Hi, we need a cart that stores the electric tape feeders of a placement machine, with their reels, and rolls them between set-up bench and line. Plan on 600 a year at a works cost under €500. We pay freight by volume, so it should pack small and go together at the customer with hand tools.

One changeover set is 80 narrow feeders, plus at least 60 reels. A feeder stands at 16 mm pitch, is 480 mm long, 210 mm tall and up to 1.65 kg, with its weight 195 mm behind the nose. Under it is an inverted-T keel, 6.7 mm wide with an 11 mm foot. The nose has a 6 mm pin and a 5 mm pin above it, and a sprung catch 112 mm back needs a lip to grab. Reels are 178 x 14.4 mm and 0.27 kg. Operators must be able to take a reel out while the feeder above stays docked.

Floor space is 1,100 x 800 mm with the wheels turned any way, and height 1,400 mm at most. Full, it carries about 150 kg with no permanent bend, and no row of feeders may sag more than 2 mm. Empty, I want 32 kg or less, because two people lift it over sills. One person starts it with 200 N, it stays upright on a 10 degree ramp however it's loaded, and it stays put while feeders go in. It lives on an indoor electronics floor, gets wiped with isopropanol, mustn't shed paint, and needs under 1 gigaohm from feeder to floor.

We're an ordinary metalwork firm: machining, welding, presses, sheet and tube work, polishing. Plating, painting, castings, plastics, rubber, extrusions and printed parts come from local suppliers, and catalogue hardware is easy to get.

**Design reasoning**

## What 80 overhanging feeders ask

The payload is 80 x 1.65 = 132 kg of feeders and about 18 kg of reels. Forty feeders weigh 40 x 1.65 x 9.81 = 650 N, and that weight acts 195 mm in front of the nose stop. The feeders are held only near the nose, so the overhang rules the shelf design, more than the weight does.

## Where 80 slots fit

| Choice | Option | Result |
|---|---|---|
| Layout | One row of 80 | 80 x 16 = 1,280 mm, over the 1,100 limit |
| | Two rows back to back | 2 x 480 = 960 mm, so it must lie along the 1,100 side. Across it, leg axes 670 mm apart and braked wheels swinging 103 mm need 876, over the 800 limit |
| | Three tiers | A further 535 mm on a 1,260 mm cart, over 1,400 |
| | **Two tiers of 40** | 640 mm of slots between the end frames |
| Frame | Welded whole | Ships as about 0.6 m³, mostly air |
| | **Welded ends, bolted between** | Packs flat, needs hand tools |
| Overhang | Bar under the tails | Blocks the reels' way out |
| | **Stiff shelf** | Front stays open |

The 535 mm between tiers holds the feeder's 136 mm above the deck, 280 mm from deck top down to the lowest point of the reels, and 119 mm for hands.

## Holding a feeder by its nose

The keel slides into a T-slot. The two pins enter a round hole and an open notch in an upright comb, each 0.3 mm larger than its pin, and the nose stops on the comb. The catch grips a rail under the deck, whose slotted holes let it be set with a gauge feeder.

The keels press down at the guides' front edge, 79.5 mm ahead of the comb: 650 x 195 / 79.5 = 1,594 N. The lower pins hold the noses down with 1,594 - 650 = 944 N. The comb's screws lie 29 mm behind its middle, so its 2 mm foot, less nine 4.5 mm holes, sees on average 944 x 29 / (635 x 2² / 6) = 65 MPa against a yield of about 215.

A channel with the comb in front and the slot numbers behind would be 12 mm wide, too narrow for the brake. So it is two angles with stacked feet under the same nine screws.

The guides are moulded blocks of four slots; 12,000 a year pay for a mould. A 640 mm strip that varied by 0.2 % in shrinkage would be out by 1.3 mm, while the keel has only about 0.3 mm of play. Over a 64 mm block the same variation is 0.13 mm.

## A shelf that resists twist

The load acts 150 mm ahead of the shelf beam, so each end takes 650 x 0.15 / 2 = 49 N m of twist. The 144 x 4 mm deck alone has a torsion constant of 144 x 4³ / 3 = 3,070 mm⁴. Over an effective 210 mm from each rail it would twist 48,750 x 210 / (75,000 x 3,070) = 0.044 rad, and the feeder tails, 435 mm ahead, would drop about 19 mm. A closed 50 x 20 x 1.5 tube underneath adds about 36,000 mm⁴. A single plate as stiff as both would be 9.3 mm thick and weigh 8.5 kg a tier; deck and tube weigh 4.7 kg.

## Frame and corner clamps

Each end is a hoop of 30 x 30 x 1.2 tube with three rails welded across it. Its top is the handle. Three cross tubes join the rear legs. Painted steel would be cheaper, but paint chips under clamps and insulates the joints, so the frame is polished 304.

At each corner two clamp halves hook round the leg and lie on leg and tube. Their dimples enter holes set 0.3 mm further from the leg, so tightening draws the leg onto the tube's end. At 12 N m the M8 bolt pulls about 12 / (0.2 x 0.008) = 7,500 N. I estimate that the hollow tube gives way near 5,000 N, so a 12 x 1.5 sleeve stands round the bolt: 7,500 / 49.5 mm² = 152 MPa. It is 0.6 mm shorter than the tube is wide, so the halves grip first.

## Reels below the feeders

A reel drops into a slot in a ridged sheet and rests on the slot's two ends, 148 mm apart. The ribs steady it on both sides. Each rack hangs from two saddles that can be set along the side rails, with three heights to choose from. Racks and clamps are zinc-plated mild steel: it conducts and costs less than stainless.

## Pieces, materials and processes

| Pieces | Material | Process and what it asks |
|---|---|---|
| Hoop | 304 tube | Mandrel bend; one radius, a straight between bends |
| Side, bottom and cross rails, deck beam | 304 tube | Saw, and drill where needed; square ends |
| Rail and clamp sleeves | 304 round tube | Saw |
| Leg plug | 304 plate | Laser, tap, weld |
| Clamp half, 7,200 a year | S235, 2.5 mm | Progressive die; reliefs between flanges |
| Deck | 304, 4 mm | Laser; drilled and tapped after welding and straightening |
| Comb, number wall, hanger | 304, 1 to 2 mm | Laser and brake; holes clear of folds |
| Deck spacer, beam end | 304, 2 mm | Laser |
| Latch rail, reel rack, rack end | S235, 1.5 mm, zinc | Laser and brake |
| Guide block | Dissipative polypropylene | Injection mould; draft, undercuts cored through the floor |

Bought: four conductive 75 mm swivel casters with M12 stems, the front two braked; screws, nuts, washers and clinch nuts; conductive anti-slip tape for the saddles. The casters are rated at 70 kg. The usual rule of sharing the load over three wheels gives 182 / 3 = 61 kg each. If an uneven floor lifts one wheel, two diagonal wheels could briefly carry about 91 kg, over their rating. Before release, casters rated for that must be chosen, or the maker must confirm that these bear it; that has to be tested.

## Order of assembly

1. Weld rails, sleeves and plugs into the hoops; polish.
2. Join the ends with cross tubes, sleeves and clamps; screw in the casters.
3. On the bench, weld the end plates to the beam and the beam to the deck; straighten, drill and tap. Fit latch rail, guides, comb and number wall, and set them with a gauge feeder at each end.
4. Bolt on the lower shelf, then the upper, over 2 mm spacers; square the cart and tighten.
5. Stick the rubber tape into the hangers and drop these over the rails. Screw the ends into the racks, and the racks between the hangers.

## Check against the brief

| Target | Verdict |
|---|---|
| 80 feeders, 60 reels | Met: 80 and 68 |
| Reel out under a docked feeder | To be tested. At the middle height I estimate an opening of 180 mm or more over the rear sill, wherever the rack stands. Over the front sill it is 180 to 183 mm in the rear 50 mm of the rack's 178 mm travel, and further forward it soon gets too small for a reel |
| 1,100 x 800 mm floor | Met: about 976 x 710 with wheels and pedals turned outward |
| 1,400 mm high | Met: 1,260 |
| 150 kg, no permanent bend | To be tested; I estimate about 113 MPa at worst, in the deck |
| Sag of 2 mm | Probably missed; the shelf's twist alone lowers the feeder tails by 48,750 x 210 / (75,000 x 39,070) x 435 = 1.5 mm. Deck and tube, with 36,000 mm⁴ against bending, add 5 x 650 x 740³ / (384 x 195,000 x 36,000) = 0.5 mm, which leaves nothing for the rails. The beam needs a taller tube, worked out together with the rails, and then the test |
| 32 kg empty | At or over the limit: 31.8 kg from the pieces' volumes, with all steel at 7.85 g/cm³. About 25 kg of that is 304, which has 7.9 to 8.0 and so adds 0.2 to 0.5 kg: 32.0 to 32.3 kg. Number walls of 1 mm aluminium save 0.5 kg and must replace the steel ones; a taller beam takes some of that back. The first cart must be weighed |
| 10 degree ramp | Met. Worst is only the upper tier full with its reels forward. With the feeders' weight taken 20 mm above the deck, that gives atan((242 - 45) / 1,040) = 10.7 degrees, leaving out the cart's own low weight, which helps: with its 32 kg over the middle, even 800 mm up, it is atan((242 - 32) / 969) = 12.2 degrees |
| 200 N to start | To be tested |
| Stays put while loading | Two brakes; to be tested |
| Under 1 gigaohm | To be tested; metal joints are bare or zinc plated, and the path through the casters' plastic hubs rests on their ESD rating |
| Isopropanol, no paint | Met: no paint; stainless, zinc, polypropylene and rubber stand a wipe |
| Packs small, hand tools | Met: end frames, tubes and shelves ship separately. Boxes round the end frames, shelves and racks take 2 x (1.155 x 0.57 x 0.03 + 0.804 x 0.152 x 0.08 + 0.735 x 0.158 x 0.05) = 0.07 m³, against 0.6 welded whole |
| €500 | Not costed; shop times and suppliers' prices have to be added up before release. Flat packing, moulded guides, stamped clamps and plated racks serve it |

The 4 mm deck and the closed beam are heavy, so mass is saved around them. Each deck ends level with the comb's foot; another 36 mm behind it would add 1.8 kg on the two. The number walls carry only their numbers and are 1 mm thick; at 2 mm they would add 0.8 kg. Hangers of 2.5 mm instead of 2 would add 0.4 kg. With all three the cart would weigh 31.8 + 1.8 + 0.8 + 0.4 = 34.8 kg, 2.8 too many. The hangers go no thinner than 2 mm: a sideways push of 50 N on a rack bends each arm with 25 x 212 / (60 x 2² / 6) = 133 MPa, and at 1.5 mm that would be 236, over the yield of 215. Before release the cart must be weighed and the drop at the feeder tails measured with 40 feeders on a shelf. The lowest rack holes give reels an estimated 179 mm or more over the front sill anywhere in the travel, still a close fit. The racks hold by weight on their rubber liners alone. The clamp bolts and the ground path need checking twice a year. The casters have only dust caps as seals.

design.py (build123d, millimetres) builds the pieces and their assembly, and ends with product, the parts list, where each made piece names the folder of its shop programs. Its other words: bodies: what moves as one, the first standing still; joins: how the copies of a body hold; joints: a tree, each at 0 in the pose drawn; holds_by: the pair that keeps a setting, or hand, or load; lifts_off: kept on by its weight, or free to be pulled out; stops: copies that meet at the end of a range; rolls: how it runs on the floor; order: each copy with the way it comes from, and how far; show: about six seconds of the product at work; comes_out: pulls right out; along: threaded on before the wire is fixed; carries: the load of its use; yearly: how many are made in a year; spec: the ratings, loads, sizes and flows of such a product.

FILE: design.py
"""Two-tier storage cart for SMT tape feeders, with 80 feeder slots and 68 reel slots."""
from math import cos, radians, sin, tan

from build123d import *


# Frame
LENGTH, DEPTH, HEIGHT = 800, 570, 1260  # 600 deep over the casters' heads
TUBE, TUBE_WALL, TUBE_R = 30, 1.2, 2
ARCH_R = 200
FOOT_Z, BOTTOM_Z, TIER_ZS = 105, 174, (505, 1040)  # leg ends, tops of the rails
LEG_X, LEG_Y = (LENGTH - TUBE) / 2, (DEPTH - TUBE) / 2
LEG_H = HEIGHT - TUBE / 2 - FOOT_Z
RAIL_L, CROSS_L = DEPTH - 2 * TUBE, LENGTH - 2 * TUBE
CROSS_OFF = 21  # a cross tube's middle from a rail's face
CROSS_ZS = (BOTTOM_Z + CROSS_OFF, TIER_ZS[0] + CROSS_OFF, TIER_ZS[1] - TUBE - CROSS_OFF)
VENT_D = 3
SLEEVE_D, SLEEVE_WALL, SLEEVE_L = 10, 1.5, TUBE - TUBE_WALL
SLEEVE_HOLE, SLEEVE_SINK = SLEEVE_D + 0.2, SLEEVE_D + 1  # with a weld chamfer
PLUG_W, PLUG_T, PLUG_R = TUBE - 2 * TUBE_WALL - 0.4, 12, 1.5
SEAM_W, SEAM_H = 6, 0.5  # room for the tube's inside seam
NUMBER_T, THIN, SHEET, HANGER_T, PLATE = 1, 1.5, 2, 2, 4  # inside bend radius: one thickness
CLEAR = {3: 3.4, 4: 4.5, 6: 6.6, 8: 9}  # ISO 273 clearance holes
SIDES = (-1, 1)
EDGE_R = 2  # sheet corners that hands pass

# Corner clamp, from the leg's axis
CLAMP_T, CLAMP_REACH, CLAMP_BOLT_X = 2.5, 72, 33  # its bends have the tube's corner radius
CLAMP_H, CLAMP_LIP_X, CLAMP_GAP, RELIEF = TUBE + 2 * CLAMP_T, 15.5, 1, 3
CLAMP_MID = (TUBE + CLAMP_T) / 2
LIP_MID = CLAMP_MID + 0.15
CLAMP_LIPS = [(-CLAMP_GAP, -LIP_MID), (-CLAMP_MID, -LIP_MID), (-CLAMP_MID, LIP_MID), (-CLAMP_GAP, LIP_MID)]
CLAMP_HOOK = [(CLAMP_LIP_X - RELIEF, -CLAMP_MID), (-CLAMP_MID, -CLAMP_MID), (-CLAMP_MID, -CLAMP_GAP)]
RELIEF_X, RELIEF_Z = CLAMP_LIP_X - RELIEF / 2, TUBE / 2 - TUBE_R
DIMPLE_XS, DIMPLE_D, DIMPLE_H = (52, 63), 6, 1.5  # cones of 45 degrees, in holes of their own size
DIMPLE_DRAW = 0.3  # the holes lie this much further from the leg, so the cones spring their rims
CLAMP_SLEEVE_D, CLAMP_SLEEVE_L = 12, TUBE - 0.6  # short, so the halves grip leg and tube before they meet it
CROSS_HOLES = [(LEG_X - CLAMP_BOLT_X, CLAMP_SLEEVE_D + 0.5), *[(LEG_X - x - DIMPLE_DRAW, DIMPLE_D) for x in DIMPLE_XS]]

# Feeder bank: y as in the cart, z from the deck's top
SLOTS, PITCH = 40, 16
DECK_L, DECK_W, DECK_Y = 804, 144, 63  # ends level with the comb's foot
DECK_BOLT_YS, DECK_SLOT = (80, 152), (9, 7)  # slots under the washers
DECK_RISE = SHEET + PLATE  # spacer and deck
DECK_ZS = [z + DECK_RISE for z in TIER_ZS]
SPACER_Y = sum(DECK_BOLT_YS) / 2
SPACER_L = 2 * (SPACER_Y - DECK_Y)
WASHER_D, WASHER_T = 30, 1.5
WALL_L, WALL_Y, WALL_H, NUMBER_W, NUMBER_TILT = 676, 170, 44, 14, 45
# A low comb and the number wall behind it form a channel too narrow for the brake; it is two stacked angles
COMB_H, TOOTH_R, CHANNEL_W, WALL_FOOT = 28, 1, 12, 37
COMB_MID, TOE_Y = WALL_Y + SHEET / 2, WALL_Y + WALL_FOOT
NUMBER_MID = COMB_MID + CHANNEL_W + (SHEET + NUMBER_T) / 2
COMB_LINE = [(COMB_MID, COMB_H), (COMB_MID, SHEET / 2), (TOE_Y, SHEET / 2)]
NUMBER_LINE = [(TOE_Y, SHEET + NUMBER_T / 2), (NUMBER_MID, SHEET + NUMBER_T / 2), (NUMBER_MID, WALL_H),
               (NUMBER_MID + NUMBER_W * sin(radians(NUMBER_TILT)), WALL_H + NUMBER_W * cos(radians(NUMBER_TILT)))]
WALL_SCREW_D, WALL_SCREW_PITCH, WALL_SCREW_Y = 4, 80, 200
WALL_SCREWS = [(i * WALL_SCREW_PITCH, WALL_SCREW_Y) for i in range(-4, 5)]
PIN_DS, PIN_ZS, PIN_PLAY, NOTCH_DEPTH = (6, 5), (12, 24), 0.3, 7.5  # the feeder's lower and upper nose pin
BEAM_W, BEAM_H, BEAM_WALL = 50, 20, 1.5  # the tube under the guides
BEAM_L = CROSS_L - 10  # its end plates stand 3 off the side rails
LATCH_YS, LATCH_STEP, LATCH_LIP = (90, 69, 55.7), 9, 6.5  # back of the foot, web, lip
LATCH_Z = -PLATE - THIN / 2
LATCH_LINE = [(LATCH_YS[0], LATCH_Z), (LATCH_YS[1], LATCH_Z), (LATCH_YS[1], LATCH_Z - LATCH_STEP),
              (LATCH_YS[2], LATCH_Z - LATCH_STEP), (LATCH_YS[2], LATCH_Z - LATCH_STEP - LATCH_LIP)]
LATCH_SCREW_PITCH, LATCH_SCREW_Y = 160, 80
LATCH_SLOT = (CLEAR[3] + 3, CLEAR[3])  # the lip is set from the comb with a gauge
LATCH_SCREWS = [(i * LATCH_SCREW_PITCH, LATCH_SCREW_Y) for i in range(-2, 3)]
TAP_D, SINK_D = 3, 6.72  # thread and head of ISO 10642 M3

# Guide block, from the middle of its underside
BLOCK_SLOTS, BLOCK_L, BLOCK_Y, BLOCK_T, BLOCK_GAP, DRAFT = 4, 74, 125, 2.5, 0.3, 3
BLOCKS, BLOCK_PITCH = SLOTS // BLOCK_SLOTS, BLOCK_SLOTS * PITCH
BLOCK_XS = [(i - (BLOCKS - 1) / 2) * BLOCK_PITCH for i in range(BLOCKS)]
RIB_W, RIB_L, RIB_H, RIB_POINT, RIB_TIP = 9.5, 52, 4, 8, 2  # with the draft, 7 is left between the ribs' heads
RIB_STEM, UNDERCUT_H, UNDERCUT_L = 4, 2, 46  # under the heads; both ends of a rib stand on solid floor
RAMP_L, RAMP_H, BLOCK_R = 2.5, 2, 1.5  # lead-in along the front edge; corners
BLOCK_SCREW_Y = 31
BLOCK_SCREWS = [(i * PITCH, j * BLOCK_SCREW_Y) for i in SIDES for j in SIDES]
GUIDE_SCREWS = [(x + u, BLOCK_Y + v) for x in BLOCK_XS for u, v in BLOCK_SCREWS]

# Hanger, from the middle of the rail's top
SADDLE_L, SADDLE_PLAY, ARM_W, ARM_DROP, ARM_R = 140, 0.7, 60, 264, 5
LINER_W, LINER_T = 25, 1  # anti-slip tape in the saddle
SADDLE_MID, SADDLE_TOP = (TUBE + HANGER_T) / 2 + SADDLE_PLAY, LINER_T + HANGER_T / 2
HANGER_LINE = [(SADDLE_MID, -ARM_DROP), (SADDLE_MID, SADDLE_TOP), (-SADDLE_MID, SADDLE_TOP), (-SADDLE_MID, -TUBE)]
ARM_HOLE_Y, ARM_HOLE_DROPS = 22.5, (227, 242, 257)  # three heights for the rack; it hangs at the middle one

# Reel rack, from the middle of its underside; takes IEC 60286-3 reels of 178 x 14.4
# Under docked feeders a reel comes out over the front sill: at the middle height in the rear 50 of the rack's travel,
# at the lowest height anywhere. Over the rear sill it comes out anywhere at both heights
RACK_YS, RACK_DROP = (-127, -85), 254
RACK_STOPS = ((SADDLE_L - RAIL_L) / 2, DECK_Y - SADDLE_L / 2)  # the saddles meet the front legs, the deck spacers
RACK_L = 2 * (LEG_X - SADDLE_MID) - HANGER_T
RACK_W, RACK_EAVE, RACK_SLOPE, RACK_LIP = 158, 17, 22, 15
CROWN_R, SHOULDER = 60, 4.6  # the ridge is one round bend, and the slots end this far above the eaves
REELS, REEL_PITCH, REEL_SLOT, REEL_SLOT_R = 34, 20.8, 16, 1.5
RACK_MID = (RACK_W - THIN) / 2
RACK_APEX = RACK_EAVE + RACK_MID * tan(radians(RACK_SLOPE))
RACK_HALF = [(RACK_W / 2 - RACK_LIP, THIN / 2), (RACK_MID, THIN / 2), (RACK_MID, RACK_EAVE)]
RACK_LINE = [*RACK_HALF, (0, RACK_APEX), *[(-y, z) for y, z in reversed(RACK_HALF)]]
RACK_RADII = (THIN, THIN, CROWN_R, THIN, THIN)
SILL = (RACK_MID - SHOULDER * cos(radians(RACK_SLOPE)), RACK_EAVE + SHOULDER * sin(radians(RACK_SLOPE)))
END_FOOT = 15  # ends short of the outer slot, through which a reel hangs below the rack
CORNER_IN, END_GAP, CLINCH_D = 8, 1.5, 5.4  # the hole of an M4 clinch nut, 5 or more from each edge
CORNER_Y = RACK_W / 2 - CORNER_IN
RACK_CORNERS = [(i * (RACK_L / 2 - CORNER_IN), j * CORNER_Y) for i in SIDES for j in SIDES]
END_W, END_HOLE_Z = RACK_W - 4 * THIN, RACK_DROP - ARM_HOLE_DROPS[1]
END_LINE = [(THIN / 2, RACK_APEX), (THIN / 2, 1.5 * THIN), (END_FOOT, 1.5 * THIN)]
END_EAVE = RACK_APEX - END_GAP - END_W / 2 * tan(radians(RACK_SLOPE))

# Caster, from the floor under its stem; the wheel trails toward +x
WHEEL_D, WHEEL_W, HUB_D, AXLE_D, TRAIL = 75, 25, 60, 8, 28
HEAD_D, HEAD_Z, CAP_Z, NECK_Z = 60, 86, 94, 100
FORK_W, FORK_T = 38, 2.5
STEM_D, STEM_PITCH, STEM_L = 12, 1.75, 25  # ISO M12
LOCK_T = 1  # serrated washer under the leg, drawn pressed flat
STEM_Z = FOOT_Z - LOCK_T
PEDAL_PIVOT, PEDAL_SWING = (57, 0, 82), 15
AXLE = (TRAIL, 0, WHEEL_D / 2)
SWIVELS = (-68, 60, 215, 140)  # front left, front right, rear left, rear right

# Feeder (payload), from the foot of the wall
FEEDER_SLOT, FEEDER_W, FEEDER_TRAVEL = 19, 30, 120  # a wide one: it overhangs the slots beside its own
KEEL_W, KEEL_L, KEEL_FOOT, KEEL_PLAY = 6.7, 82, 11, 0.3  # an inverted T
PIN_L, PIN_POINT = 8, 1.5
BANK_LOAD, LOAD_ARM = 650, 195  # newtons of 40 narrow feeders, and how far ahead of the comb they act
GUIDE_LOAD = round(BANK_LOAD * LOAD_ARM / (WALL_Y - BLOCK_Y + BLOCK_L / 2 - RAMP_L))
CATCH_PIVOT, CATCH_W, CATCH_SWING = (0, -150, -15), 6, 12
FRAME_SCREWS = [(-6, 42), (-20, 16), (-70, 40), (-120, 40), (-122, -14), (-140, 0), (-150, 37), (-166, 38), (-168, 15),
                (-214, 6), (-214, -20), (-172, -52), (-262, -55)]  # sunk screws in its right side
HOUSING_SCREWS = [(-390, 44), (-320, 64), (-228, -17), (-262, -10), (-290, -33), (-382, -20), (-386, -47)]


def bent(line, t, *radii):
    """Section of a bent sheet, from the corners of its middle line and, unless they are t, its inside radii."""
    with BuildSketch() as section:
        with BuildLine():
            FilletPolyline(*line, radius=[r + t / 2 for r in radii] or 1.5 * t)
        trace(line_width=t)
    return section.sketch


def tube_section(width=TUBE, height=TUBE, wall=TUBE_WALL):
    with BuildSketch() as section:
        RectangleRounded(width, height, TUBE_R)
        offset(amount=-wall, mode=Mode.SUBTRACT)
    return section.sketch


def make_hoop():
    with BuildPart() as hoop:
        with BuildLine(Plane.YZ):
            FilletPolyline((-LEG_Y, 0), (-LEG_Y, LEG_H), (LEG_Y, LEG_H), (LEG_Y, 0), radius=ARCH_R)
        with BuildSketch(), Locations((0, -LEG_Y)):
            add(tube_section())
        sweep()
    return hoop.part


def make_side_rail():
    with BuildPart() as rail:
        with BuildSketch(Plane.XZ):
            add(tube_section())
        extrude(amount=RAIL_L / 2, both=True)
        with Locations([(0, y, TUBE / 2) for y in DECK_BOLT_YS]):
            Hole(CLEAR[6] / 2)
            CounterSinkHole(SLEEVE_HOLE / 2, SLEEVE_SINK / 2, TUBE / 2, counter_sink_angle=90)
    return rail.part


def make_rail_sleeve():
    """Welded into the side rail's top and dressed flush: the deck bolt can't crush the rail, and pulls on both walls."""
    with BuildPart() as sleeve:
        with BuildSketch():
            Circle(SLEEVE_D / 2)
        extrude(amount=SLEEVE_L)
        Hole(SLEEVE_D / 2 - SLEEVE_WALL)
    return sleeve.part


def make_bottom_rail():
    with BuildPart() as rail:
        with BuildSketch(Plane.XZ):
            add(tube_section())
        extrude(amount=RAIL_L / 2, both=True)
        with BuildSketch():  # welding vent underneath
            Circle(VENT_D / 2)
        extrude(amount=-TUBE, mode=Mode.SUBTRACT)
    return rail.part


def make_cross_tube():
    with BuildPart() as tube:
        with BuildSketch(Plane.YZ):
            add(tube_section())
        extrude(amount=CROSS_L / 2, both=True)
        for x, d in CROSS_HOLES:  # for the clamps' sleeves and dimples
            with Locations(Plane.XZ), GridLocations(2 * x, 0, 2, 1):
                Hole(d / 2)
    return tube.part


def plug_blank():
    with BuildSketch() as blank:
        RectangleRounded(PLUG_W, PLUG_W, PLUG_R)
        with Locations((0, PLUG_W / 2)):
            Rectangle(SEAM_W, 2 * SEAM_H, mode=Mode.SUBTRACT)
    return blank.sketch


def make_leg_plug():
    """The side frame's jig holds it flush and square by its thread while it is welded."""
    with BuildPart() as plug:
        extrude(plug_blank(), amount=PLUG_T)
        Hole(STEM_D / 2)  # tapped ISO M12 for the caster's stem
    return plug.part


def make_clamp_half():
    """Lies flat on leg and cross tube. As the bolt (12 N m) seats the dimples, the hook draws the leg onto the tube's end."""
    with BuildPart() as clamp:
        with BuildSketch():
            add(bent(CLAMP_HOOK, CLAMP_T, TUBE_R))
        extrude(amount=CLAMP_H / 2, both=True)
        with BuildSketch(Plane.XZ.offset(TUBE / 2)), Locations((RELIEF_X, 0)):  # neck between the bend reliefs
            Rectangle(RELIEF, 2 * RELIEF_Z)
            with GridLocations(0, 2 * RELIEF_Z, 1, 2):
                Circle(RELIEF / 2, mode=Mode.SUBTRACT)
        extrude(amount=CLAMP_T)
        with BuildSketch(Plane.YZ.offset(CLAMP_LIP_X)):
            add(bent(CLAMP_LIPS, CLAMP_T, TUBE_R, TUBE_R))
        extrude(amount=CLAMP_REACH - CLAMP_LIP_X)
        for face, mode in (TUBE / 2, Mode.ADD), (TUBE / 2 + CLAMP_T, Mode.SUBTRACT):
            with BuildSketch(Plane.XZ.offset(face)), Locations([(x, 0) for x in DIMPLE_XS]):
                Circle(DIMPLE_D / 2)
            extrude(amount=-DIMPLE_H, taper=45, mode=mode)
        with Locations(Plane.XZ), Locations((CLAMP_BOLT_X, 0)):
            Hole(CLEAR[8] / 2)
    return clamp.part


def make_clamp_sleeve():
    """Lies in both walls of the cross tube, shut in by the clamp's halves: the bolt can't crush the tube."""
    with BuildPart() as sleeve:
        with BuildSketch():
            Circle(CLAMP_SLEEVE_D / 2)
        extrude(amount=CLAMP_SLEEVE_L)
        Hole(CLAMP_SLEEVE_D / 2 - SLEEVE_WALL)
    return sleeve.part


def deck_blank():
    with BuildSketch() as blank:
        with Locations((0, DECK_Y + DECK_W / 2)):
            RectangleRounded(DECK_L, DECK_W, EDGE_R)
        with Locations([(i * LEG_X, y) for i in SIDES for y in DECK_BOLT_YS]):
            SlotOverall(*DECK_SLOT, mode=Mode.SUBTRACT)
    return blank.sketch


def make_deck():
    with BuildPart() as deck:
        extrude(deck_blank(), amount=-PLATE)
        with Locations(GUIDE_SCREWS):
            Hole(TAP_D / 2)
        with Locations(WALL_SCREWS):
            Hole(WALL_SCREW_D / 2)
        with Locations(LATCH_SCREWS):
            CounterSinkHole(CLEAR[3] / 2, SINK_D / 2, counter_sink_angle=90)
    return deck.part


def make_deck_spacer():
    with BuildPart() as spacer:
        with BuildSketch():
            RectangleRounded(TUBE, SPACER_L, EDGE_R)
        extrude(amount=SHEET)
        with Locations([(0, y - SPACER_Y) for y in DECK_BOLT_YS]):
            Hole(DECK_SLOT[1] / 2)
    return spacer.part


def pin_holes():
    """A round hole and an open notch for the nose pins of each feeder."""
    with BuildSketch() as comb:
        Rectangle(PITCH, COMB_H, align=(Align.CENTER, Align.MIN))
        with Locations((0, COMB_H)):
            SlotOverall(2 * NOTCH_DEPTH, PIN_DS[1] + PIN_PLAY, rotation=90, mode=Mode.SUBTRACT)
        fillet(comb.vertices().group_by(Axis.Y)[-1].sort_by(Axis.X)[1:3], TOOTH_R)
        with Locations((0, PIN_ZS[0])):
            Circle((PIN_DS[0] + PIN_PLAY) / 2, mode=Mode.SUBTRACT)
    with BuildSketch() as holes, GridLocations(PITCH, 0, SLOTS, 1):
        Rectangle(PITCH, COMB_H, align=(Align.CENTER, Align.MIN))
        add(comb.sketch, mode=Mode.SUBTRACT)
    return holes.sketch


def make_locating_wall():
    """The comb. It is lined up with the guides by a gauge feeder at each end, and its foot is screwed to the deck."""
    with BuildPart() as wall:
        with BuildSketch(Plane.YZ):
            add(bent(COMB_LINE, SHEET))
        extrude(amount=WALL_L / 2, both=True)
        with BuildSketch(Plane.XZ.offset(-WALL_Y)):
            add(pin_holes())
        extrude(amount=-SHEET, mode=Mode.SUBTRACT)
        with Locations(WALL_SCREWS):
            Hole(CLEAR[WALL_SCREW_D] / 2)
        corners = wall.edges().filter_by(Axis.Y).group_by(Axis.Z)[-1].sort_by(Axis.X)
        fillet([corners.first, corners.last], EDGE_R)
    return wall.part


def make_number_wall():
    with BuildPart() as wall:
        with BuildSketch(Plane.YZ):
            add(bent(NUMBER_LINE, NUMBER_T))
        extrude(amount=WALL_L / 2, both=True)
        fillet(wall.faces().sort_by(Axis.Z)[-1].edges().group_by(SortBy.LENGTH)[0], EDGE_R)
        with Locations(WALL_SCREWS):
            Hole(CLEAR[WALL_SCREW_D] / 2)
    return wall.part


def make_deck_beam():
    """Carries the feeders' weight, and the twist of their overhanging tails, from rail to rail."""
    with BuildPart() as beam:
        with BuildSketch(Plane.YZ):
            add(tube_section(BEAM_W, BEAM_H, BEAM_WALL))
        extrude(amount=BEAM_L / 2, both=True)
    return beam.part


def make_beam_end():
    """Welded on all round, it keeps the beam's section square under the twist."""
    with BuildPart() as end:
        with BuildSketch():
            RectangleRounded(BEAM_W - BEAM_WALL, BEAM_H - BEAM_WALL, TUBE_R - BEAM_WALL / 2)
        extrude(amount=SHEET)
        Hole(VENT_D / 2)
    return end.part


def make_latch_rail():
    """The feeders' catches hook behind its hanging lip."""
    with BuildPart() as rail:
        with BuildSketch(Plane.YZ):
            add(bent(LATCH_LINE, THIN))
        extrude(amount=WALL_L / 2, both=True)
        fillet(rail.faces().sort_by(Axis.Z)[0].edges().group_by(SortBy.LENGTH)[0], EDGE_R)
        with BuildSketch(), Locations(LATCH_SCREWS):
            SlotOverall(*LATCH_SLOT, rotation=90)
        extrude(amount=-PLATE - THIN, mode=Mode.SUBTRACT)
    return rail.part


def rib_cores():
    """The undercuts on both sides of each rib, moulded through windows in the floor."""
    with BuildPart() as cores:
        with BuildSketch(), GridLocations(PITCH, 0, BLOCK_SLOTS, 1):
            Rectangle(PITCH - RIB_STEM, UNDERCUT_L)
            Rectangle(PITCH - RIB_W, UNDERCUT_L, mode=Mode.SUBTRACT)
        extrude(amount=BLOCK_T + UNDERCUT_H, taper=DRAFT)
    return cores.part


def make_guide_block():
    """Four T-slots: the ribs' heads steer a feeder's keel and hold it down until the pins are home."""
    half_rib = [(RIB_TIP / 2, -RIB_L / 2), (RIB_W / 2, RIB_POINT - RIB_L / 2), (RIB_W / 2, UNDERCUT_L / 2),
                (RIB_STEM / 2, UNDERCUT_L / 2), (RIB_STEM / 2, RIB_L / 2)]
    with BuildPart() as block:
        with BuildSketch(Plane.YZ):
            Polygon((-BLOCK_L / 2, 0), (BLOCK_L / 2, 0), (BLOCK_L / 2, BLOCK_T), (RAMP_L - BLOCK_L / 2, BLOCK_T),
                    (-BLOCK_L / 2, BLOCK_T - RAMP_H), align=None)
        extrude(amount=BLOCK_PITCH, both=True)
        with BuildSketch(), GridLocations(PITCH, 0, BLOCK_SLOTS + 1, 1):
            Polygon(*half_rib, *[(-x, y) for x, y in reversed(half_rib)], align=None)
        extrude(amount=BLOCK_T + RIB_H, taper=DRAFT)
        add(rib_cores(), mode=Mode.SUBTRACT)
        with BuildSketch():  # neighbouring blocks meet in the middle of a rib
            RectangleRounded(BLOCK_PITCH - BLOCK_GAP, BLOCK_L, BLOCK_R)
        extrude(amount=BLOCK_T + RIB_H, taper=1, mode=Mode.INTERSECT)
        with Locations([(x, y, BLOCK_T) for x, y in BLOCK_SCREWS]):
            CounterSinkHole(CLEAR[3] / 2, SINK_D / 2, counter_sink_angle=90)
    return block.part


def hanger_outline(top):
    """The T of saddle and arm, with the saddle reaching up to top."""
    with BuildSketch() as outline:
        with Locations((0, -TUBE)):
            Rectangle(SADDLE_L, TUBE + top, align=(Align.CENTER, Align.MIN))
            Rectangle(ARM_W, ARM_DROP - TUBE, align=(Align.CENTER, Align.MAX))
        fillet(outline.vertices().filter_by_position(Axis.X, -ARM_W / 2, ARM_W / 2), ARM_R)
        with Locations([(i * ARM_HOLE_Y, -drop) for i in SIDES for drop in ARM_HOLE_DROPS]):
            Circle(CLEAR[4] / 2, mode=Mode.SUBTRACT)
    return outline.sketch


def make_hanger():
    """Straddles a side rail; eased up off its liner, it slides along."""
    with BuildPart() as hanger:
        with BuildSketch(Plane.XZ):
            add(bent(HANGER_LINE, HANGER_T))
        extrude(amount=SADDLE_L / 2, both=True)
        with BuildSketch(Plane.YZ):
            add(hanger_outline(2 * HANGER_T))
        extrude(amount=TUBE, both=True, mode=Mode.INTERSECT)
    return hanger.part


def make_reel_rack():
    slopes = [Rot(0, 0, turn) * Pos(0, *SILL) * Rot(-RACK_SLOPE, 0, 0) for turn in (0, 180)]
    with BuildPart() as rack:
        with BuildSketch(Plane.YZ):
            add(bent(RACK_LINE, THIN, *RACK_RADII))
        extrude(amount=RACK_L / 2, both=True)
        with BuildSketch(*slopes), GridLocations(REEL_PITCH, 0, REELS, 1):  # a reel rests on the slot's ends
            RectangleRounded(REEL_SLOT, RACK_W, REEL_SLOT_R, align=(Align.CENTER, Align.MAX))
        extrude(amount=RACK_EAVE / 2, both=True, mode=Mode.SUBTRACT)
        with Locations(RACK_CORNERS):
            Hole(CLEAR[4] / 2, THIN)
    return rack.part


def gable(foot):
    """Follows the inside of the rack, down to the height foot."""
    with BuildSketch() as outline:
        Polygon((-END_W / 2, foot), (END_W / 2, foot), (END_W / 2, END_EAVE), (0, RACK_APEX - END_GAP), (-END_W / 2, END_EAVE),
                align=None)
        fillet(outline.vertices().sort_by(Axis.Y).last, CROWN_R)
    return outline.sketch


def make_rack_end():
    with BuildPart() as end:
        with BuildSketch(Plane.XZ):
            add(bent(END_LINE, THIN))
        extrude(amount=END_W / 2, both=True)
        with BuildSketch(Plane.YZ):
            add(gable(0))
            with Locations([(i * ARM_HOLE_Y, END_HOLE_Z) for i in SIDES]):
                Circle(CLINCH_D / 2, mode=Mode.SUBTRACT)
        extrude(amount=END_FOOT, mode=Mode.INTERSECT)
        with Locations([(CORNER_IN, i * CORNER_Y) for i in SIDES]):
            Hole(CLINCH_D / 2)
    return end.part


# Bought parts

def make_caster_stem():
    with BuildPart() as stem:
        with BuildSketch(Plane.XZ) as half:  # kingpin, stepped dust cap and stud
            Polygon((0, HEAD_Z - 3), (10, HEAD_Z - 3), (10, HEAD_Z - 0.2), (5.9, HEAD_Z - 0.2), (5.9, CAP_Z),
                    (29, CAP_Z), (29, CAP_Z + 5), (22, CAP_Z + 5), (20, NECK_Z), (STEM_D / 2, NECK_Z),
                    (STEM_D / 2, STEM_Z + STEM_L), (0, STEM_Z + STEM_L), align=None)
            fillet(half.vertices().group_by(Axis.X)[-1].sort_by(Axis.Y)[-1], 4)
        revolve()
        with BuildSketch(Plane.XY.offset(NECK_Z)):  # for the caster maker's flat spanner
            RegularPolygon(22 / 2, 6, major_radius=False)
        extrude(amount=STEM_Z - NECK_Z)
    return stem.part


def make_caster_fork(braked=False):
    inner = FORK_W / 2 - FORK_T
    with BuildPart() as fork:
        with BuildSketch(Plane.XZ) as side:
            Polygon((-22, HEAD_Z), (-18, HEAD_Z - 10), (TRAIL - 16, 55), (TRAIL - 11, 26), (TRAIL + 11, 26), (TRAIL + 17, 66),
                    (22, HEAD_Z), align=None)
            fillet(side.vertices().group_by(Axis.Y)[0], 10)
            if braked:  # hood that carries the pedal
                Polygon((15, HEAD_Z + 5), (15, 66), (TRAIL + 17, 66), (61, 77), (61, HEAD_Z + 5), align=None)
        extrude(amount=FORK_W / 2, both=True)
        with BuildSketch():
            Rectangle(2 * WHEEL_D, 2 * inner)
        extrude(amount=HEAD_Z + FORK_T, mode=Mode.SUBTRACT)
        with BuildSketch(Plane.XY.offset(HEAD_Z)):
            Circle(HEAD_D / 2)
            Circle(STEM_D / 2, mode=Mode.SUBTRACT)
        extrude(amount=CAP_Z - HEAD_Z)
        with BuildSketch(Plane.XZ):  # skirt round the lower ball race
            Polygon((25, 77), (HEAD_D / 2, HEAD_Z), (HEAD_D / 2 - FORK_T, HEAD_Z), (25 - FORK_T, 77), align=None)
        revolve()
        with Locations(AXLE):
            Cylinder(AXLE_D / 2, FORK_W + 16, rotation=(90, 0, 0))
        with BuildSketch(Plane.XZ.offset(FORK_W / 2), Plane.XZ.offset(-FORK_W / 2 - 6)), Locations(AXLE[::2]):
            RegularPolygon(13 / 2, 6, major_radius=False)
        extrude(amount=6)
        if braked:
            with Locations(PEDAL_PIVOT):
                Cylinder(2.5, FORK_W + 3, rotation=(90, 0, 0))
    return fork.part


def make_caster_pedal():
    """About its pivot; the shoe underneath swings onto the tread."""
    with BuildPart() as pedal:
        with BuildSketch(Plane.XZ):
            Polygon((6, 9), (6, -4), (26, 2), (38, 2), (43, 8), (40, 11), (35, 7), (24, 9), align=None)
        extrude(amount=FORK_W, both=True)
        with BuildSketch():
            Polygon((6, -FORK_W / 2), (28, -FORK_W / 2), (43, -24), (43, 24), (28, FORK_W / 2), (6, FORK_W / 2), align=None)
        extrude(amount=FORK_W, both=True, mode=Mode.INTERSECT)
        with BuildSketch(Plane.XZ):
            Polygon((-5, 4), (-5, -4), (4, -19), (10, -19), (7, 4), align=None)
            with Locations((7, -19)):
                Circle(3)
            Circle(2.6, mode=Mode.SUBTRACT)
        extrude(amount=FORK_W / 2 - FORK_T - 0.3, both=True)
    return pedal.part


def make_caster_wheel():
    boss = FORK_W / 2 - FORK_T - 0.3
    half = [(AXLE_D / 2 + 0.1, boss), (11, boss), (13, 8), (23, 8), (25, WHEEL_W / 2), (HUB_D / 2, WHEEL_W / 2)]
    with BuildPart() as wheel:
        with BuildSketch():
            Polygon(*[(r, -y) for r, y in half], *reversed(half), align=None)
        revolve(axis=Axis.Y)
    return wheel.part


def make_caster_tyre():
    with BuildPart() as tyre:
        with BuildSketch() as section:
            with Locations(((WHEEL_D + HUB_D) / 4, 0)):
                Rectangle((WHEEL_D - HUB_D) / 2, WHEEL_W)
            fillet(section.vertices().group_by(Axis.X)[-1], 6)
        revolve(axis=Axis.Y)
    return tyre.part


def make_feeder_frame():
    # The feeder is payload; its outside only
    sole = BLOCK_T + RIB_H + KEEL_PLAY
    with BuildPart() as frame:
        with BuildSketch(Plane.YZ):
            Polygon((0, sole), (0, 62), (-20, 62), (-85, 54), (-110, 46), (-162, 44), (-190, 66), (-222, 68), (-222, -22),
                    (-288, -38), (-266, -60), (-166, -56), (-166, -24), (-116, -20), (-116, sole), align=None)
        extrude(amount=FEEDER_W / 2, both=True)
        with Locations((0, -50, 58), (0, -85, 52)):  # tape guide
            Box(FEEDER_W - 8, 64, 12)
        with BuildSketch(Plane.XZ), Locations((0, BLOCK_T)):  # keel, standing on the slot's floor
            Rectangle(KEEL_W, sole - BLOCK_T, align=(Align.CENTER, Align.MIN))
            Rectangle(KEEL_FOOT, UNDERCUT_H - KEEL_PLAY, align=(Align.CENTER, Align.MIN))
        extrude(amount=KEEL_L)
        with BuildSketch(Plane.YZ):  # its nose is a ramp
            Polygon((-12, BLOCK_T), (0, BLOCK_T), (0, sole), align=None)
        extrude(amount=KEEL_FOOT, both=True, mode=Mode.SUBTRACT)
        with BuildSketch(Plane.XZ):
            for d, z in zip(PIN_DS, PIN_ZS):
                with Locations((0, z)):
                    Circle(d / 2)
        extrude(amount=-PIN_L)
        chamfer(frame.edges().group_by(Axis.Y)[-1], PIN_POINT)
        with BuildSketch(Plane.YZ.offset(FEEDER_W / 2)), Locations(FRAME_SCREWS):
            Circle(2)
        extrude(amount=-1, mode=Mode.SUBTRACT)
        with Locations(CATCH_PIVOT):
            with Locations((0, 14, -4)):
                Box(CATCH_W + 0.4, 44, 22, mode=Mode.SUBTRACT)
            Cylinder(2, FEEDER_W, rotation=(0, 90, 0))
    return frame.part


def make_feeder_housing():
    left = Plane.YZ.offset(-FEEDER_W / 2)
    with BuildPart() as housing:
        with BuildSketch(Plane.YZ):  # cover-tape box
            Polygon((-222, -22), (-222, 68), (-204, 68), (-204, 77), (-262, 80), (-285, 68), (-315, 74), (-396, 50),
                    (-394, -54), (-288, -38), align=None)
        extrude(amount=FEEDER_W / 2, both=True)
        with BuildSketch(Plane.YZ.offset(FEEDER_W / 2)), Locations(HOUSING_SCREWS):
            Circle(2.5)
        extrude(amount=-1, mode=Mode.SUBTRACT)
        with Locations((0, -394, -34)):  # window under its door
            Box(FEEDER_W - 6, 24, 30, mode=Mode.SUBTRACT)
        with Locations((3, -397, 28)):  # the door's grip
            Box(18, 10, 3)
        with BuildSketch(left):
            Polygon((-300, 66), (-318, 86), (-345, 112), (-372, 106), (-398, 88), (-470, 66), (-472, 52), (-480, 48),
                    (-478, 38), (-460, 40), (-432, 46), (-396, 48), align=None)  # carrying handle
            Polygon((-298, 68), (-272, 70), (-268, 116), (-200, 120), (-204, 135), (-278, 136), align=None)  # release lever
        extrude(amount=12)
        with BuildSketch(left.offset(12)):  # pockets between their ribs
            with Locations((-236, 127)), GridLocations(16, 0, 4, 1):
                Rectangle(13, 9)
            with Locations(Location((-432, 62), 12)), GridLocations(22, 11, 3, 2):
                Rectangle(19, 8)
        extrude(amount=-4, mode=Mode.SUBTRACT)
        with Locations((3, -208, 122), (3, -274, 98)):  # cover-tape rollers
            Cylinder(6, 18, rotation=(0, 90, 0))
        with BuildSketch(left):  # tape arm
            Polygon((-370, 104), (-478, 120), (-478, 112), (-394, 84), align=None)
        extrude(amount=2)
        with Locations((-5, -476, 116)):
            Box(20, 6, 8)
        with BuildSketch(Plane.YZ):  # tape inlet
            Polygon((-392, -50), (-392, -76), (-378, -76), (-378, -73), (-389, -73), (-389, -50), align=None)
        extrude(amount=10, both=True)
    return housing.part


def make_feeder_catch():
    """About its pivot; once the feeder is docked, the barb swings up behind the latch rail's lip."""
    with BuildPart() as catch:
        with BuildSketch(Plane.YZ):
            Polygon((-5, 5), (-5, -6), (20, -10), (46, -10), (46, -8), (39, -1.5), (37.5, -1.5), (37.5, -6), (26, -6), (5, 5),
                    align=None)
            Circle(2.1, mode=Mode.SUBTRACT)
        extrude(amount=CATCH_W / 2, both=True)
    return catch.part


def make_screw(d, length, head, key, socket):
    """A socket screw, from the outline of its head as (radius, z)."""
    top = head[-1][1]
    with BuildPart() as screw:
        with BuildSketch(Plane.XZ):
            Polygon((0, -length), (d / 2, -length), *head, (0, top), align=None)
        revolve()
        with BuildSketch(Plane.XY.offset(top)):
            RegularPolygon(key / 2, 6, major_radius=False)
        extrude(amount=-socket, mode=Mode.SUBTRACT)
    return screw.part


def make_nut(d, flats, height, collar=0):
    with BuildPart() as nut:
        with BuildSketch():
            RegularPolygon(flats / 2, 6, major_radius=False)
        extrude(amount=height)
        if collar:
            with BuildSketch(Plane.XY.offset(height)):
                Circle(flats / 2 - 0.4)
            extrude(amount=collar, taper=20)
        Hole(d / 2)
    return nut.part


def make_clinch_nut():
    with BuildPart() as nut:
        with BuildSketch(Plane.XZ):
            Polygon((2, -0.9), (CLINCH_D / 2, -0.9), (CLINCH_D / 2, 0), (7.9 / 2, 0), (7.9 / 2, 2), (2, 2), align=None)
        revolve()
    return nut.part


def make_saddle_liner():
    with BuildPart() as liner:
        with BuildSketch():
            Rectangle(LINER_W, SADDLE_L)
        extrude(amount=LINER_T)
    return liner.part


def make_washer(outside, bore, t):
    with BuildPart() as washer:
        with BuildSketch():
            Circle(outside / 2)
        extrude(amount=t)
        Hole(bore / 2)
    return washer.part

# Places
FLIP, TURN = Rot(180, 0, 0), {-1: Rot(0, 0, 0), 1: Rot(0, 0, 180)}
LEGS = [(i * LEG_X, j * LEG_Y) for j in SIDES for i in SIDES]
RAILS = [Pos(i * LEG_X, 0, z - TUBE / 2) for i in SIDES for z in TIER_ZS]
CASTERS = [Pos(x, y) * Rot(0, 0, swivel) for (x, y), swivel in zip(LEGS, SWIVELS)]
CLAMPS = [Pos(i * LEG_X, LEG_Y, z) * Rot(0, 90 + 90 * i, 0) for z in CROSS_ZS for i in SIDES]
CLAMP_FACE = Pos(CLAMP_BOLT_X, -TUBE / 2 - CLAMP_T) * Rot(90, 0, 0)
BANKS = [Pos(0, 0, z) for z in DECK_ZS]
BEAMS = [bank * Pos(0, BLOCK_Y, -PLATE - BEAM_H / 2) for bank in BANKS]
DECK_BOLTS = [bank * Pos(i * LEG_X, y) for bank in BANKS for i in SIDES for y in DECK_BOLT_YS]
RACKS = [Pos(0, y, z - RACK_DROP) for y, z in zip(RACK_YS, TIER_ZS)]
SADDLES = [rack * Pos(i * LEG_X, 0, RACK_DROP) * TURN[i] for rack in RACKS for i in SIDES]
ENDS = [rack * Pos(i * RACK_L / 2) * TURN[i] for rack in RACKS for i in SIDES]
CORNER_SCREWS = [rack * Pos(x, y) * FLIP for rack in RACKS for x, y in RACK_CORNERS]
ARM_SCREWS = [end * Pos(-HANGER_T, j * ARM_HOLE_Y, END_HOLE_Z) * Rot(0, -90, 0) for end in ENDS for j in SIDES]
FEEDER = Pos((FEEDER_SLOT - (SLOTS + 1) / 2) * PITCH, WALL_Y, DECK_ZS[0])

if __name__ == "__main__":
    hoop, side_rail, bottom_rail, cross_tube = make_hoop(), make_side_rail(), make_bottom_rail(), make_cross_tube()
    plug, clamp, spacer, deck = make_leg_plug(), make_clamp_half(), make_deck_spacer(), make_deck()
    wall, number_wall, latch_rail, block = make_locating_wall(), make_number_wall(), make_latch_rail(), make_guide_block()
    hanger, reel_rack, rack_end, sleeve = make_hanger(), make_reel_rack(), make_rack_end(), make_rail_sleeve()
    stem, wheel, tyre, pedal = make_caster_stem(), make_caster_wheel(), make_caster_tyre(), make_caster_pedal()
    fork, braked_fork, washer = make_caster_fork(), make_caster_fork(braked=True), make_washer(WASHER_D, 6.4, WASHER_T)
    beam, beam_end, liner, lock_washer = make_deck_beam(), make_beam_end(), make_saddle_liner(), make_washer(20.5, 13, LOCK_T)
    m8 = make_screw(8, 50, [(4, 0), (6.5, 0), (6.5, 7.2), (5.8, 8)], 6, 4.4)
    m6 = make_screw(6, 50, [(3, 0), (5, 0), (5, 5.4), (4.5, 6)], 5, 3.3)
    m4, m4_long = [make_screw(4, length, [(2, 0), (3.8, 0), (3.8, 0.4), (3, 1.5), (1.6, 2.2)], 2.5, 1.3) for length in (6, 8)]
    m3, m3_long = [make_screw(3, length, [(1.5, 1.5 - SINK_D / 2), (SINK_D / 2, 0)], 2, 1.3) for length in (6, 12)]
    nut8, nut6, nut3 = make_nut(8, 13, 6.8, 2.4), make_nut(6, 10, 5.2, 1.8), make_nut(3, 5.5, 2.4, 1.6)
    nut4, clamp_sleeve = make_clinch_nut(), make_clamp_sleeve()
    assembly = Compound(children=[
        *[Pos(i * LEG_X, 0, FOOT_Z) * hoop for i in SIDES],  # Hoop
        *[at * side_rail for at in RAILS],  # Side rail
        *[at * Pos(0, y, TUBE / 2 - SLEEVE_L) * sleeve for at in RAILS for y in DECK_BOLT_YS],  # Rail sleeve
        *[Pos(i * LEG_X, 0, BOTTOM_Z - TUBE / 2) * bottom_rail for i in SIDES],  # Bottom rail
        *[Pos(x, y, FOOT_Z) * plug for x, y in sorted(LEGS)],  # Leg plug
        *[Pos(0, LEG_Y, z) * cross_tube for z in CROSS_ZS],  # Cross tube
        *[at * Pos(CLAMP_BOLT_X, CLAMP_SLEEVE_L / 2) * Rot(90, 0, 0) * clamp_sleeve for at in CLAMPS],  # Clamp sleeve
        *[at * Rot(a, 0, 0) * clamp for a in (0, 180) for at in CLAMPS],  # Clamp half
        *[at * CLAMP_FACE * m8 for at in CLAMPS],  # Clamp bolt
        *[at * FLIP * CLAMP_FACE * nut8 for at in CLAMPS],  # Clamp nut
        *[Pos(i * LEG_X, SPACER_Y, z) * spacer for z in TIER_ZS for i in SIDES],  # Deck spacer
        *[at * deck for at in BANKS],  # Deck
        *[at * wall for at in BANKS],  # Locating wall
        *[at * number_wall for at in BANKS],  # Number wall
        *[at * Pos(x, y, SHEET + NUMBER_T) * m4_long for at in BANKS for x, y in WALL_SCREWS],  # Wall screw, thread lock
        *[at * beam for at in BEAMS],  # Deck beam
        *[at * Pos(i * BEAM_L / 2) * Rot(0, 90 * i, 90) * beam_end for at in BEAMS for i in SIDES],  # Beam end
        *[at * latch_rail for at in BANKS],  # Latch rail
        *[at * Pos(x, y) * m3_long for at in BANKS for x, y in LATCH_SCREWS],  # Rail screw
        *[at * Pos(x, y, -PLATE - THIN) * FLIP * nut3 for at in BANKS for x, y in LATCH_SCREWS],  # Rail nut
        *[at * Pos(x, BLOCK_Y) * block for at in BANKS for x in BLOCK_XS],  # Guide block
        *[at * Pos(x, y, BLOCK_T) * m3 for at in BANKS for x, y in GUIDE_SCREWS],  # Guide screw, thread lock
        *[at * washer for at in DECK_BOLTS],  # Deck washer
        *[at * Pos(0, 0, WASHER_T) * m6 for at in DECK_BOLTS],  # Deck bolt
        *[at * Pos(0, 0, -DECK_RISE - TUBE) * FLIP * nut6 for at in DECK_BOLTS],  # Deck nut
        *[at * hanger for at in SADDLES],  # Hanger
        *[at * liner for at in SADDLES],  # Saddle liner
        *[at * reel_rack for at in RACKS],  # Reel rack
        *[at * rack_end for at in ENDS],  # Rack end
        *[at * m4 for at in CORNER_SCREWS],  # Rack screw, thread lock
        *[at * Pos(0, 0, -2 * THIN) * FLIP * nut4 for at in CORNER_SCREWS],  # Rack nut
        *[at * m4 for at in ARM_SCREWS],  # Hanger screw, thread lock
        *[at * Pos(0, 0, -HANGER_T - THIN) * FLIP * nut4 for at in ARM_SCREWS],  # Hanger nut
        *[at * Pos(0, 0, STEM_Z) * lock_washer for at in CASTERS],  # Lock washer
        *[at * stem for at in CASTERS[:2]],  # Front caster stem
        *[at * braked_fork for at in CASTERS[:2]],  # Front caster fork
        *[at * Pos(AXLE) * wheel for at in CASTERS[:2]],  # Front caster wheel
        *[at * Pos(AXLE) * tyre for at in CASTERS[:2]],  # Front caster tyre
        *[at * Pos(PEDAL_PIVOT) * pedal for at in CASTERS[:2]],  # Front caster pedal
        *[at * stem for at in CASTERS[2:]],  # Rear caster stem
        *[at * fork for at in CASTERS[2:]],  # Rear caster fork
        *[at * Pos(AXLE) * wheel for at in CASTERS[2:]],  # Rear caster wheel
        *[at * Pos(AXLE) * tyre for at in CASTERS[2:]],  # Rear caster tyre
        FEEDER * make_feeder_frame(),  # Feeder frame-1
        FEEDER * make_feeder_housing(),  # Feeder housing-1
        FEEDER * Pos(CATCH_PIVOT) * Rot(-CATCH_SWING, 0, 0) * make_feeder_catch(),  # Feeder catch-1
    ])


def copies(name, count, lot=1):
    """The names of the lot-th run of count copies."""
    return [f"{name}-{count * (lot - 1) + i + 1}" for i in range(count)]


def put(names, way, travel=60):
    return {"put": names, "from": way, "travel": travel}


def hinge(name, on, place, axis, **more):
    line = axis.located(place)
    return {"name": name, "type": "hinge", "on": on, "moves": name, "at": line.position, "axis": line.direction, **more}


def side_frame(n):
    return {"group": f"side {n}", "steps": [
        {"put": [f"Hoop-{n}"]},
        put(copies("Side rail", 2, n) + [f"Bottom rail-{n}"], RIGHT),
        put(copies("Rail sleeve", 4, n), ABOVE), put(copies("Leg plug", 2, n), BELOW)]}


def bank_steps(n):
    blocks = copies("Guide block", BLOCKS, n)
    return [
        {"group": f"beam {n}", "steps": [
            {"put": [f"Deck beam-{n}"]}, put([f"Beam end-{2 * n - 1}"], LEFT), put([f"Beam end-{2 * n}"], RIGHT)]},
        {"group": f"bank {n}", "steps": [
            {"put": [f"Deck-{n}"]}, put([f"@beam {n}"], BELOW), put([f"Latch rail-{n}"], BELOW),
            put(copies("Rail screw", len(LATCH_SCREWS), n), ABOVE), put(copies("Rail nut", len(LATCH_SCREWS), n), BELOW),
            put(blocks[::2], ABOVE), put(blocks[1::2], ABOVE), put(copies("Guide screw, thread lock", len(GUIDE_SCREWS), n), ABOVE),
            put([f"Locating wall-{n}"], ABOVE), put([f"Number wall-{n}"], ABOVE),
            put(copies("Wall screw, thread lock", len(WALL_SCREWS), n), ABOVE, 70)]},
        put(copies("Deck spacer", 2, n), ABOVE),
        {"put": [f"@bank {n}"], "path": [[0, 0, 30], [900, 0, 0]]},
        put(copies("Deck washer", 4, n), ABOVE), put(copies("Deck bolt", 4, n), ABOVE), put(copies("Deck nut", 4, n), BELOW)]


def rack_steps(n):
    left, right = 2 * n - 1, 2 * n
    return [
        *[{"group": f"end {k}", "steps": [
            {"put": [f"Rack end-{k}"]}, put(copies("Rack nut", 2, k), ABOVE), put(copies("Hanger nut", 2, k), inside)]}
          for k, inside in ((left, RIGHT), (right, LEFT))],
        {"group": f"rack {n}", "steps": [
            {"put": [f"Reel rack-{n}"]}, put([f"@end {left}"], LEFT), put([f"@end {right}"], RIGHT),
            put(copies("Rack screw, thread lock", 4, n), BELOW)]},
        *[{"group": f"hanger {k}", "steps": [{"put": [f"Hanger-{k}"]}, put([f"Saddle liner-{k}"], BELOW, 300)]} for k in (left, right)],
        *[{"put": [f"@hanger {k}"], "path": [[0, 0, 35], [-60 * i, 0, 0], [0, -400, 0]]} for i, k in zip(SIDES, (left, right))],
        put([f"@rack {n}"], FRONT, 400),
        put(copies("Hanger screw, thread lock", 2, left), LEFT), put(copies("Hanger screw, thread lock", 2, right), RIGHT)]


LEFT, RIGHT, FRONT, BACK, BELOW, ABOVE = [-1, 0, 0], [1, 0, 0], [0, -1, 0], [0, 1, 0], [0, 0, -1], [0, 0, 1]
POLISHED = {"material": "stainless steel 304", "finish": "polished stainless steel"}
STAINLESS = {"material": "stainless steel 304", "finish": "stainless steel"}
PLATED = {"material": "mild steel S235", "finish": "zinc steel"}
MADE = {"Hoop": POLISHED, "Side rail": POLISHED, "Bottom rail": POLISHED, "Cross tube": POLISHED, "Leg plug": STAINLESS,
        "Clamp half": PLATED, "Deck spacer": STAINLESS, "Deck": STAINLESS, "Locating wall": STAINLESS,
        "Number wall": STAINLESS, "Latch rail": PLATED, "Guide block": {"material": "PP ESD", "finish": "black plastic"},
        "Deck beam": STAINLESS, "Beam end": STAINLESS, "Rail sleeve": STAINLESS, "Hanger": STAINLESS,
        "Reel rack": PLATED, "Rack end": PLATED, "Clamp sleeve": STAINLESS}
# Screws without a lock nut go in with medium thread lock
FASTENERS = {"Clamp bolt": "ISO4762 M8x50", "Clamp nut": "ISO7040 M8", "Deck bolt": "ISO4762 M6x50", "Deck nut": "ISO7040 M6",
             "Guide screw, thread lock": "ISO10642 M3x6", "Rail screw": "ISO10642 M3x12", "Rail nut": "ISO10511 M3",
             "Wall screw, thread lock": "ISO7380 M4x8", "Rack screw, thread lock": "ISO7380 M4x6", "Rack nut": "CLINCH M4",
             "Hanger screw, thread lock": "ISO7380 M4x6", "Hanger nut": "CLINCH M4"}
CASTER_KINDS = {"Front": "ESD swivel castor 75 mm with brake, M12 x 25 stem, 70 kg",
                "Rear": "ESD swivel castor 75 mm, M12 x 25 stem, 70 kg"}
CASTER_PARTS = {
    "stem": {"material": "steel", "finish": "zinc steel", "grams": 90, "threads": [
        {"male": True, "d": STEM_D, "pitch": STEM_PITCH, "from": [0, 0, STEM_Z], "to": [0, 0, STEM_Z + STEM_L]}]},
    "fork": {"material": "steel", "finish": "zinc steel", "grams": 230},
    "wheel": {"material": "PP", "finish": "light grey plastic", "grams": 60},
    "tyre": {"material": "rubber", "finish": "black rubber", "grams": 50}}
CASTER_NAMES = [(end, n) for end in CASTER_KINDS for n in (1, 2)]
PAYLOAD_FACES = {"Locating wall": "feeder nose pins", "Latch rail": "feeder catch", "Reel rack": "cradle for reels of 178"}
TAPE_FEEDER = {"bought": "electric SMT tape feeder with sprung catch", "prop": True}

product = {
    "name": "SMT feeder storage cart",
    "yearly": 600,
    "pieces": {
        **{name: {"folder": name.lower().replace(" ", "_"), **stock} for name, stock in MADE.items()},
        **{name: {"bought": standard, "finish": "zinc steel"} for name, standard in FASTENERS.items()},
        "Saddle liner": {"bought": "self-adhesive conductive anti-slip rubber tape 25 x 1", "material": "rubber",
                         "finish": "black rubber", "grams": 4},
        "Lock washer": {"bought": "serrated lock washer DIN 6798 A 13", "material": "steel", "finish": "zinc steel", "grams": 2},
        "Deck washer": {"bought": "mudguard washer M6 x 30 x 1.5", "material": "steel", "finish": "zinc steel", "grams": 8},
        **{f"{end} caster {part}": {"bought": kind, **data} for end, kind in CASTER_KINDS.items() for part, data in CASTER_PARTS.items()},
        "Front caster pedal": {"bought": CASTER_KINDS["Front"], "material": "steel", "finish": "zinc steel", "grams": 60},
        "Feeder frame": {**TAPE_FEEDER, "material": "aluminium", "finish": "stainless steel", "grams": 1050},
        "Feeder housing": {**TAPE_FEEDER, "material": "ABS", "finish": "black plastic", "grams": 430},
        "Feeder catch": {**TAPE_FEEDER, "material": "steel", "finish": "stainless steel", "grams": 20}},
    "bodies": {
        "frame": ["Hoop-1"],
        **{f"rack {n}": [f"Reel rack-{n}", *copies("Hanger", 2, n), *copies("Saddle liner", 2, n), *copies("Rack end", 2, n),
                         *[c for name in ("Rack screw, thread lock", "Rack nut", "Hanger screw, thread lock", "Hanger nut") for c in copies(name, 4, n)]]
           for n in (1, 2)},
        **{f"{end} swivel {n}": [f"{end} caster fork-{n}"] for end, n in CASTER_NAMES},
        **{f"{end} wheel {n}": [f"{end} caster wheel-{n}", f"{end} caster tyre-{n}"] for end, n in CASTER_NAMES},
        **{f"brake {n}": [f"Front caster pedal-{n}"] for n in (1, 2)},
        "feeder": ["Feeder frame-1", "Feeder housing-1"],
        "catch": ["Feeder catch-1"]},
    "joins": [
        # TIG: rails, sleeves, plugs and beam ends all round; the beam along both sides, 40 at each end and 16 in every 64
        *[[c, f"Side rail-{k}", "weld"] for k in range(1, 5) for c in copies("Rail sleeve", 2, k)],
        *[[c, f"Hoop-{n}", "weld"] for n in (1, 2) for c in copies("Side rail", 2, n) + copies("Leg plug", 2, n) + [f"Bottom rail-{n}"]],
        *[[f"Deck beam-{n}", f"Deck-{n}", "weld"] for n in (1, 2)],
        *[[c, f"Deck beam-{n}", "weld"] for n in (1, 2) for c in copies("Beam end", 2, n)],
        *[[c, f"Rack end-{k}", "press"] for k in range(1, 5) for c in copies("Rack nut", 2, k) + copies("Hanger nut", 2, k)],
        *[[f"Saddle liner-{k}", f"Hanger-{k}", "glue"] for k in range(1, 5)],
        *[[c, f"Hoop-{i % 2 + 1}", "clamp"] for i, c in enumerate(copies("Clamp half", len(CLAMPS)))]],
    "joints": [
        *[hinge(f"{end} swivel {n}", "frame", at * Pos(0, 0, CAP_Z), Axis.Z) for (end, n), at in zip(CASTER_NAMES, CASTERS)],
        *[hinge(f"{end} wheel {n}", f"{end} swivel {n}", at * Pos(AXLE), Axis.Y) for (end, n), at in zip(CASTER_NAMES, CASTERS)],
        *[hinge(f"brake {n}", f"Front swivel {n}", at * Pos(PEDAL_PIVOT), Axis.Y, range=[0, PEDAL_SWING],
                holds_by=[f"Front caster pedal-{n}", f"Front caster fork-{n}"]) for n, at in zip((1, 2), CASTERS)],
        # A rack stays where it is set by its weight on the rubber liners
        *[{"name": f"rack {n}", "type": "slide", "on": "frame", "moves": f"rack {n}", "at": [-LEG_X, y, z], "axis": BACK,
           "range": [end - y for end in RACK_STOPS], "lifts_off": True, "holds_by": [f"Saddle liner-{2 * n - 1}", f"Side rail-{n}"]}
          for n, y, z in zip((1, 2), RACK_YS, TIER_ZS)],
        {"name": "feeder", "type": "slide", "on": "frame", "moves": "feeder", "at": (FEEDER * Pos(0, 0, PIN_ZS[0])).position,
         "axis": FRONT, "range": [0, FEEDER_TRAVEL], "comes_out": True},
        hinge("catch", "feeder", FEEDER * Pos(CATCH_PIVOT), Axis.X, range=[0, CATCH_SWING],
              holds_by=["Feeder catch-1", "Feeder frame-1"])],
    "rolls": {"along": BACK, "wheels": [[f"{end} wheel {n}", f"{end} caster tyre-{n}"] for end, n in CASTER_NAMES]},
    "stops": [
        *[{"joint": f"rack {n}", "at": end - y, "between": [f"Hanger-{2 * n - 1}", other]} for n, y in zip((1, 2), RACK_YS)
          for end, other in zip(RACK_STOPS, ("Hoop-1", f"Deck spacer-{2 * n - 1}"))],
        {"joint": "feeder", "at": 0, "between": ["Feeder frame-1", "Locating wall-1"]}],
    "order": [
        side_frame(1), side_frame(2), {"put": ["@side 1"]},
        put(copies("Cross tube", 3), RIGHT), put(["@side 2"], RIGHT), put(copies("Clamp sleeve", 6), FRONT),
        put(copies("Clamp half", 6, 1), FRONT), put(copies("Clamp half", 6, 2), BACK),
        put(copies("Clamp bolt", 6), FRONT), put(copies("Clamp nut", 6), BACK), put(copies("Lock washer", 4), BELOW),
        *[put([f"{end} caster {part}-{n}" for part in [*CASTER_PARTS] + ["pedal"] * (end == "Front")], BELOW) for end, n in CASTER_NAMES],
        *bank_steps(1), *bank_steps(2), *rack_steps(1), *rack_steps(2),
        put(["Feeder frame-1", "Feeder housing-1", "Feeder catch-1"], FRONT, 500)],
    "show": [
        {"move": {"catch": CATCH_SWING}, "seconds": 0.4},
        {"move": {f"{end} swivel {n}": (90 - a) % 360 - 180 for (end, n), a in zip(CASTER_NAMES, SWIVELS)}, "seconds": 1},
        {"move": {"roll": 300}, "seconds": 1.6},
        {"move": {"brake 1": PEDAL_SWING, "brake 2": PEDAL_SWING}, "seconds": 0.6},
        {"move": {"catch": 0}, "seconds": 0.4},
        {"move": {"feeder": FEEDER_TRAVEL, **{f"rack {n}": RACK_STOPS[1] - y for n, y in zip((1, 2), RACK_YS)}}, "seconds": 2}],
    "carries": [  # 150 kg: 40 narrow feeders and 34 reels on each tier
        # The feeders overhang: their keels press on the guides' front edge, and their pins lift the comb
        *[{"on": copies("Guide block", BLOCKS, n), "newtons": GUIDE_LOAD} for n in (1, 2)],
        *[{"on": [f"Locating wall-{n}"], "newtons": GUIDE_LOAD - BANK_LOAD, "way": ABOVE} for n in (1, 2)],
        *[{"on": [f"Reel rack-{n}"], "newtons": 90} for n in (1, 2)]],
    "spec": {"size": [None, None, HEIGHT], "grams": 31800, "range_c": [15, 35], "use": "indoor",  # mass without the feeder
             "loads": [{"on": f"Deck-{n}", "newtons": BANK_LOAD, "way": BELOW, "at": [0, WALL_Y - LOAD_ARM, z]}
                       for n, z in zip((1, 2), DECK_ZS)],
             "mates": [*[[c, "M12"] for c in copies("Leg plug", 4)],
                       *[[f"{name}-{n}", face] for name, face in PAYLOAD_FACES.items() for n in (1, 2)]]},
}
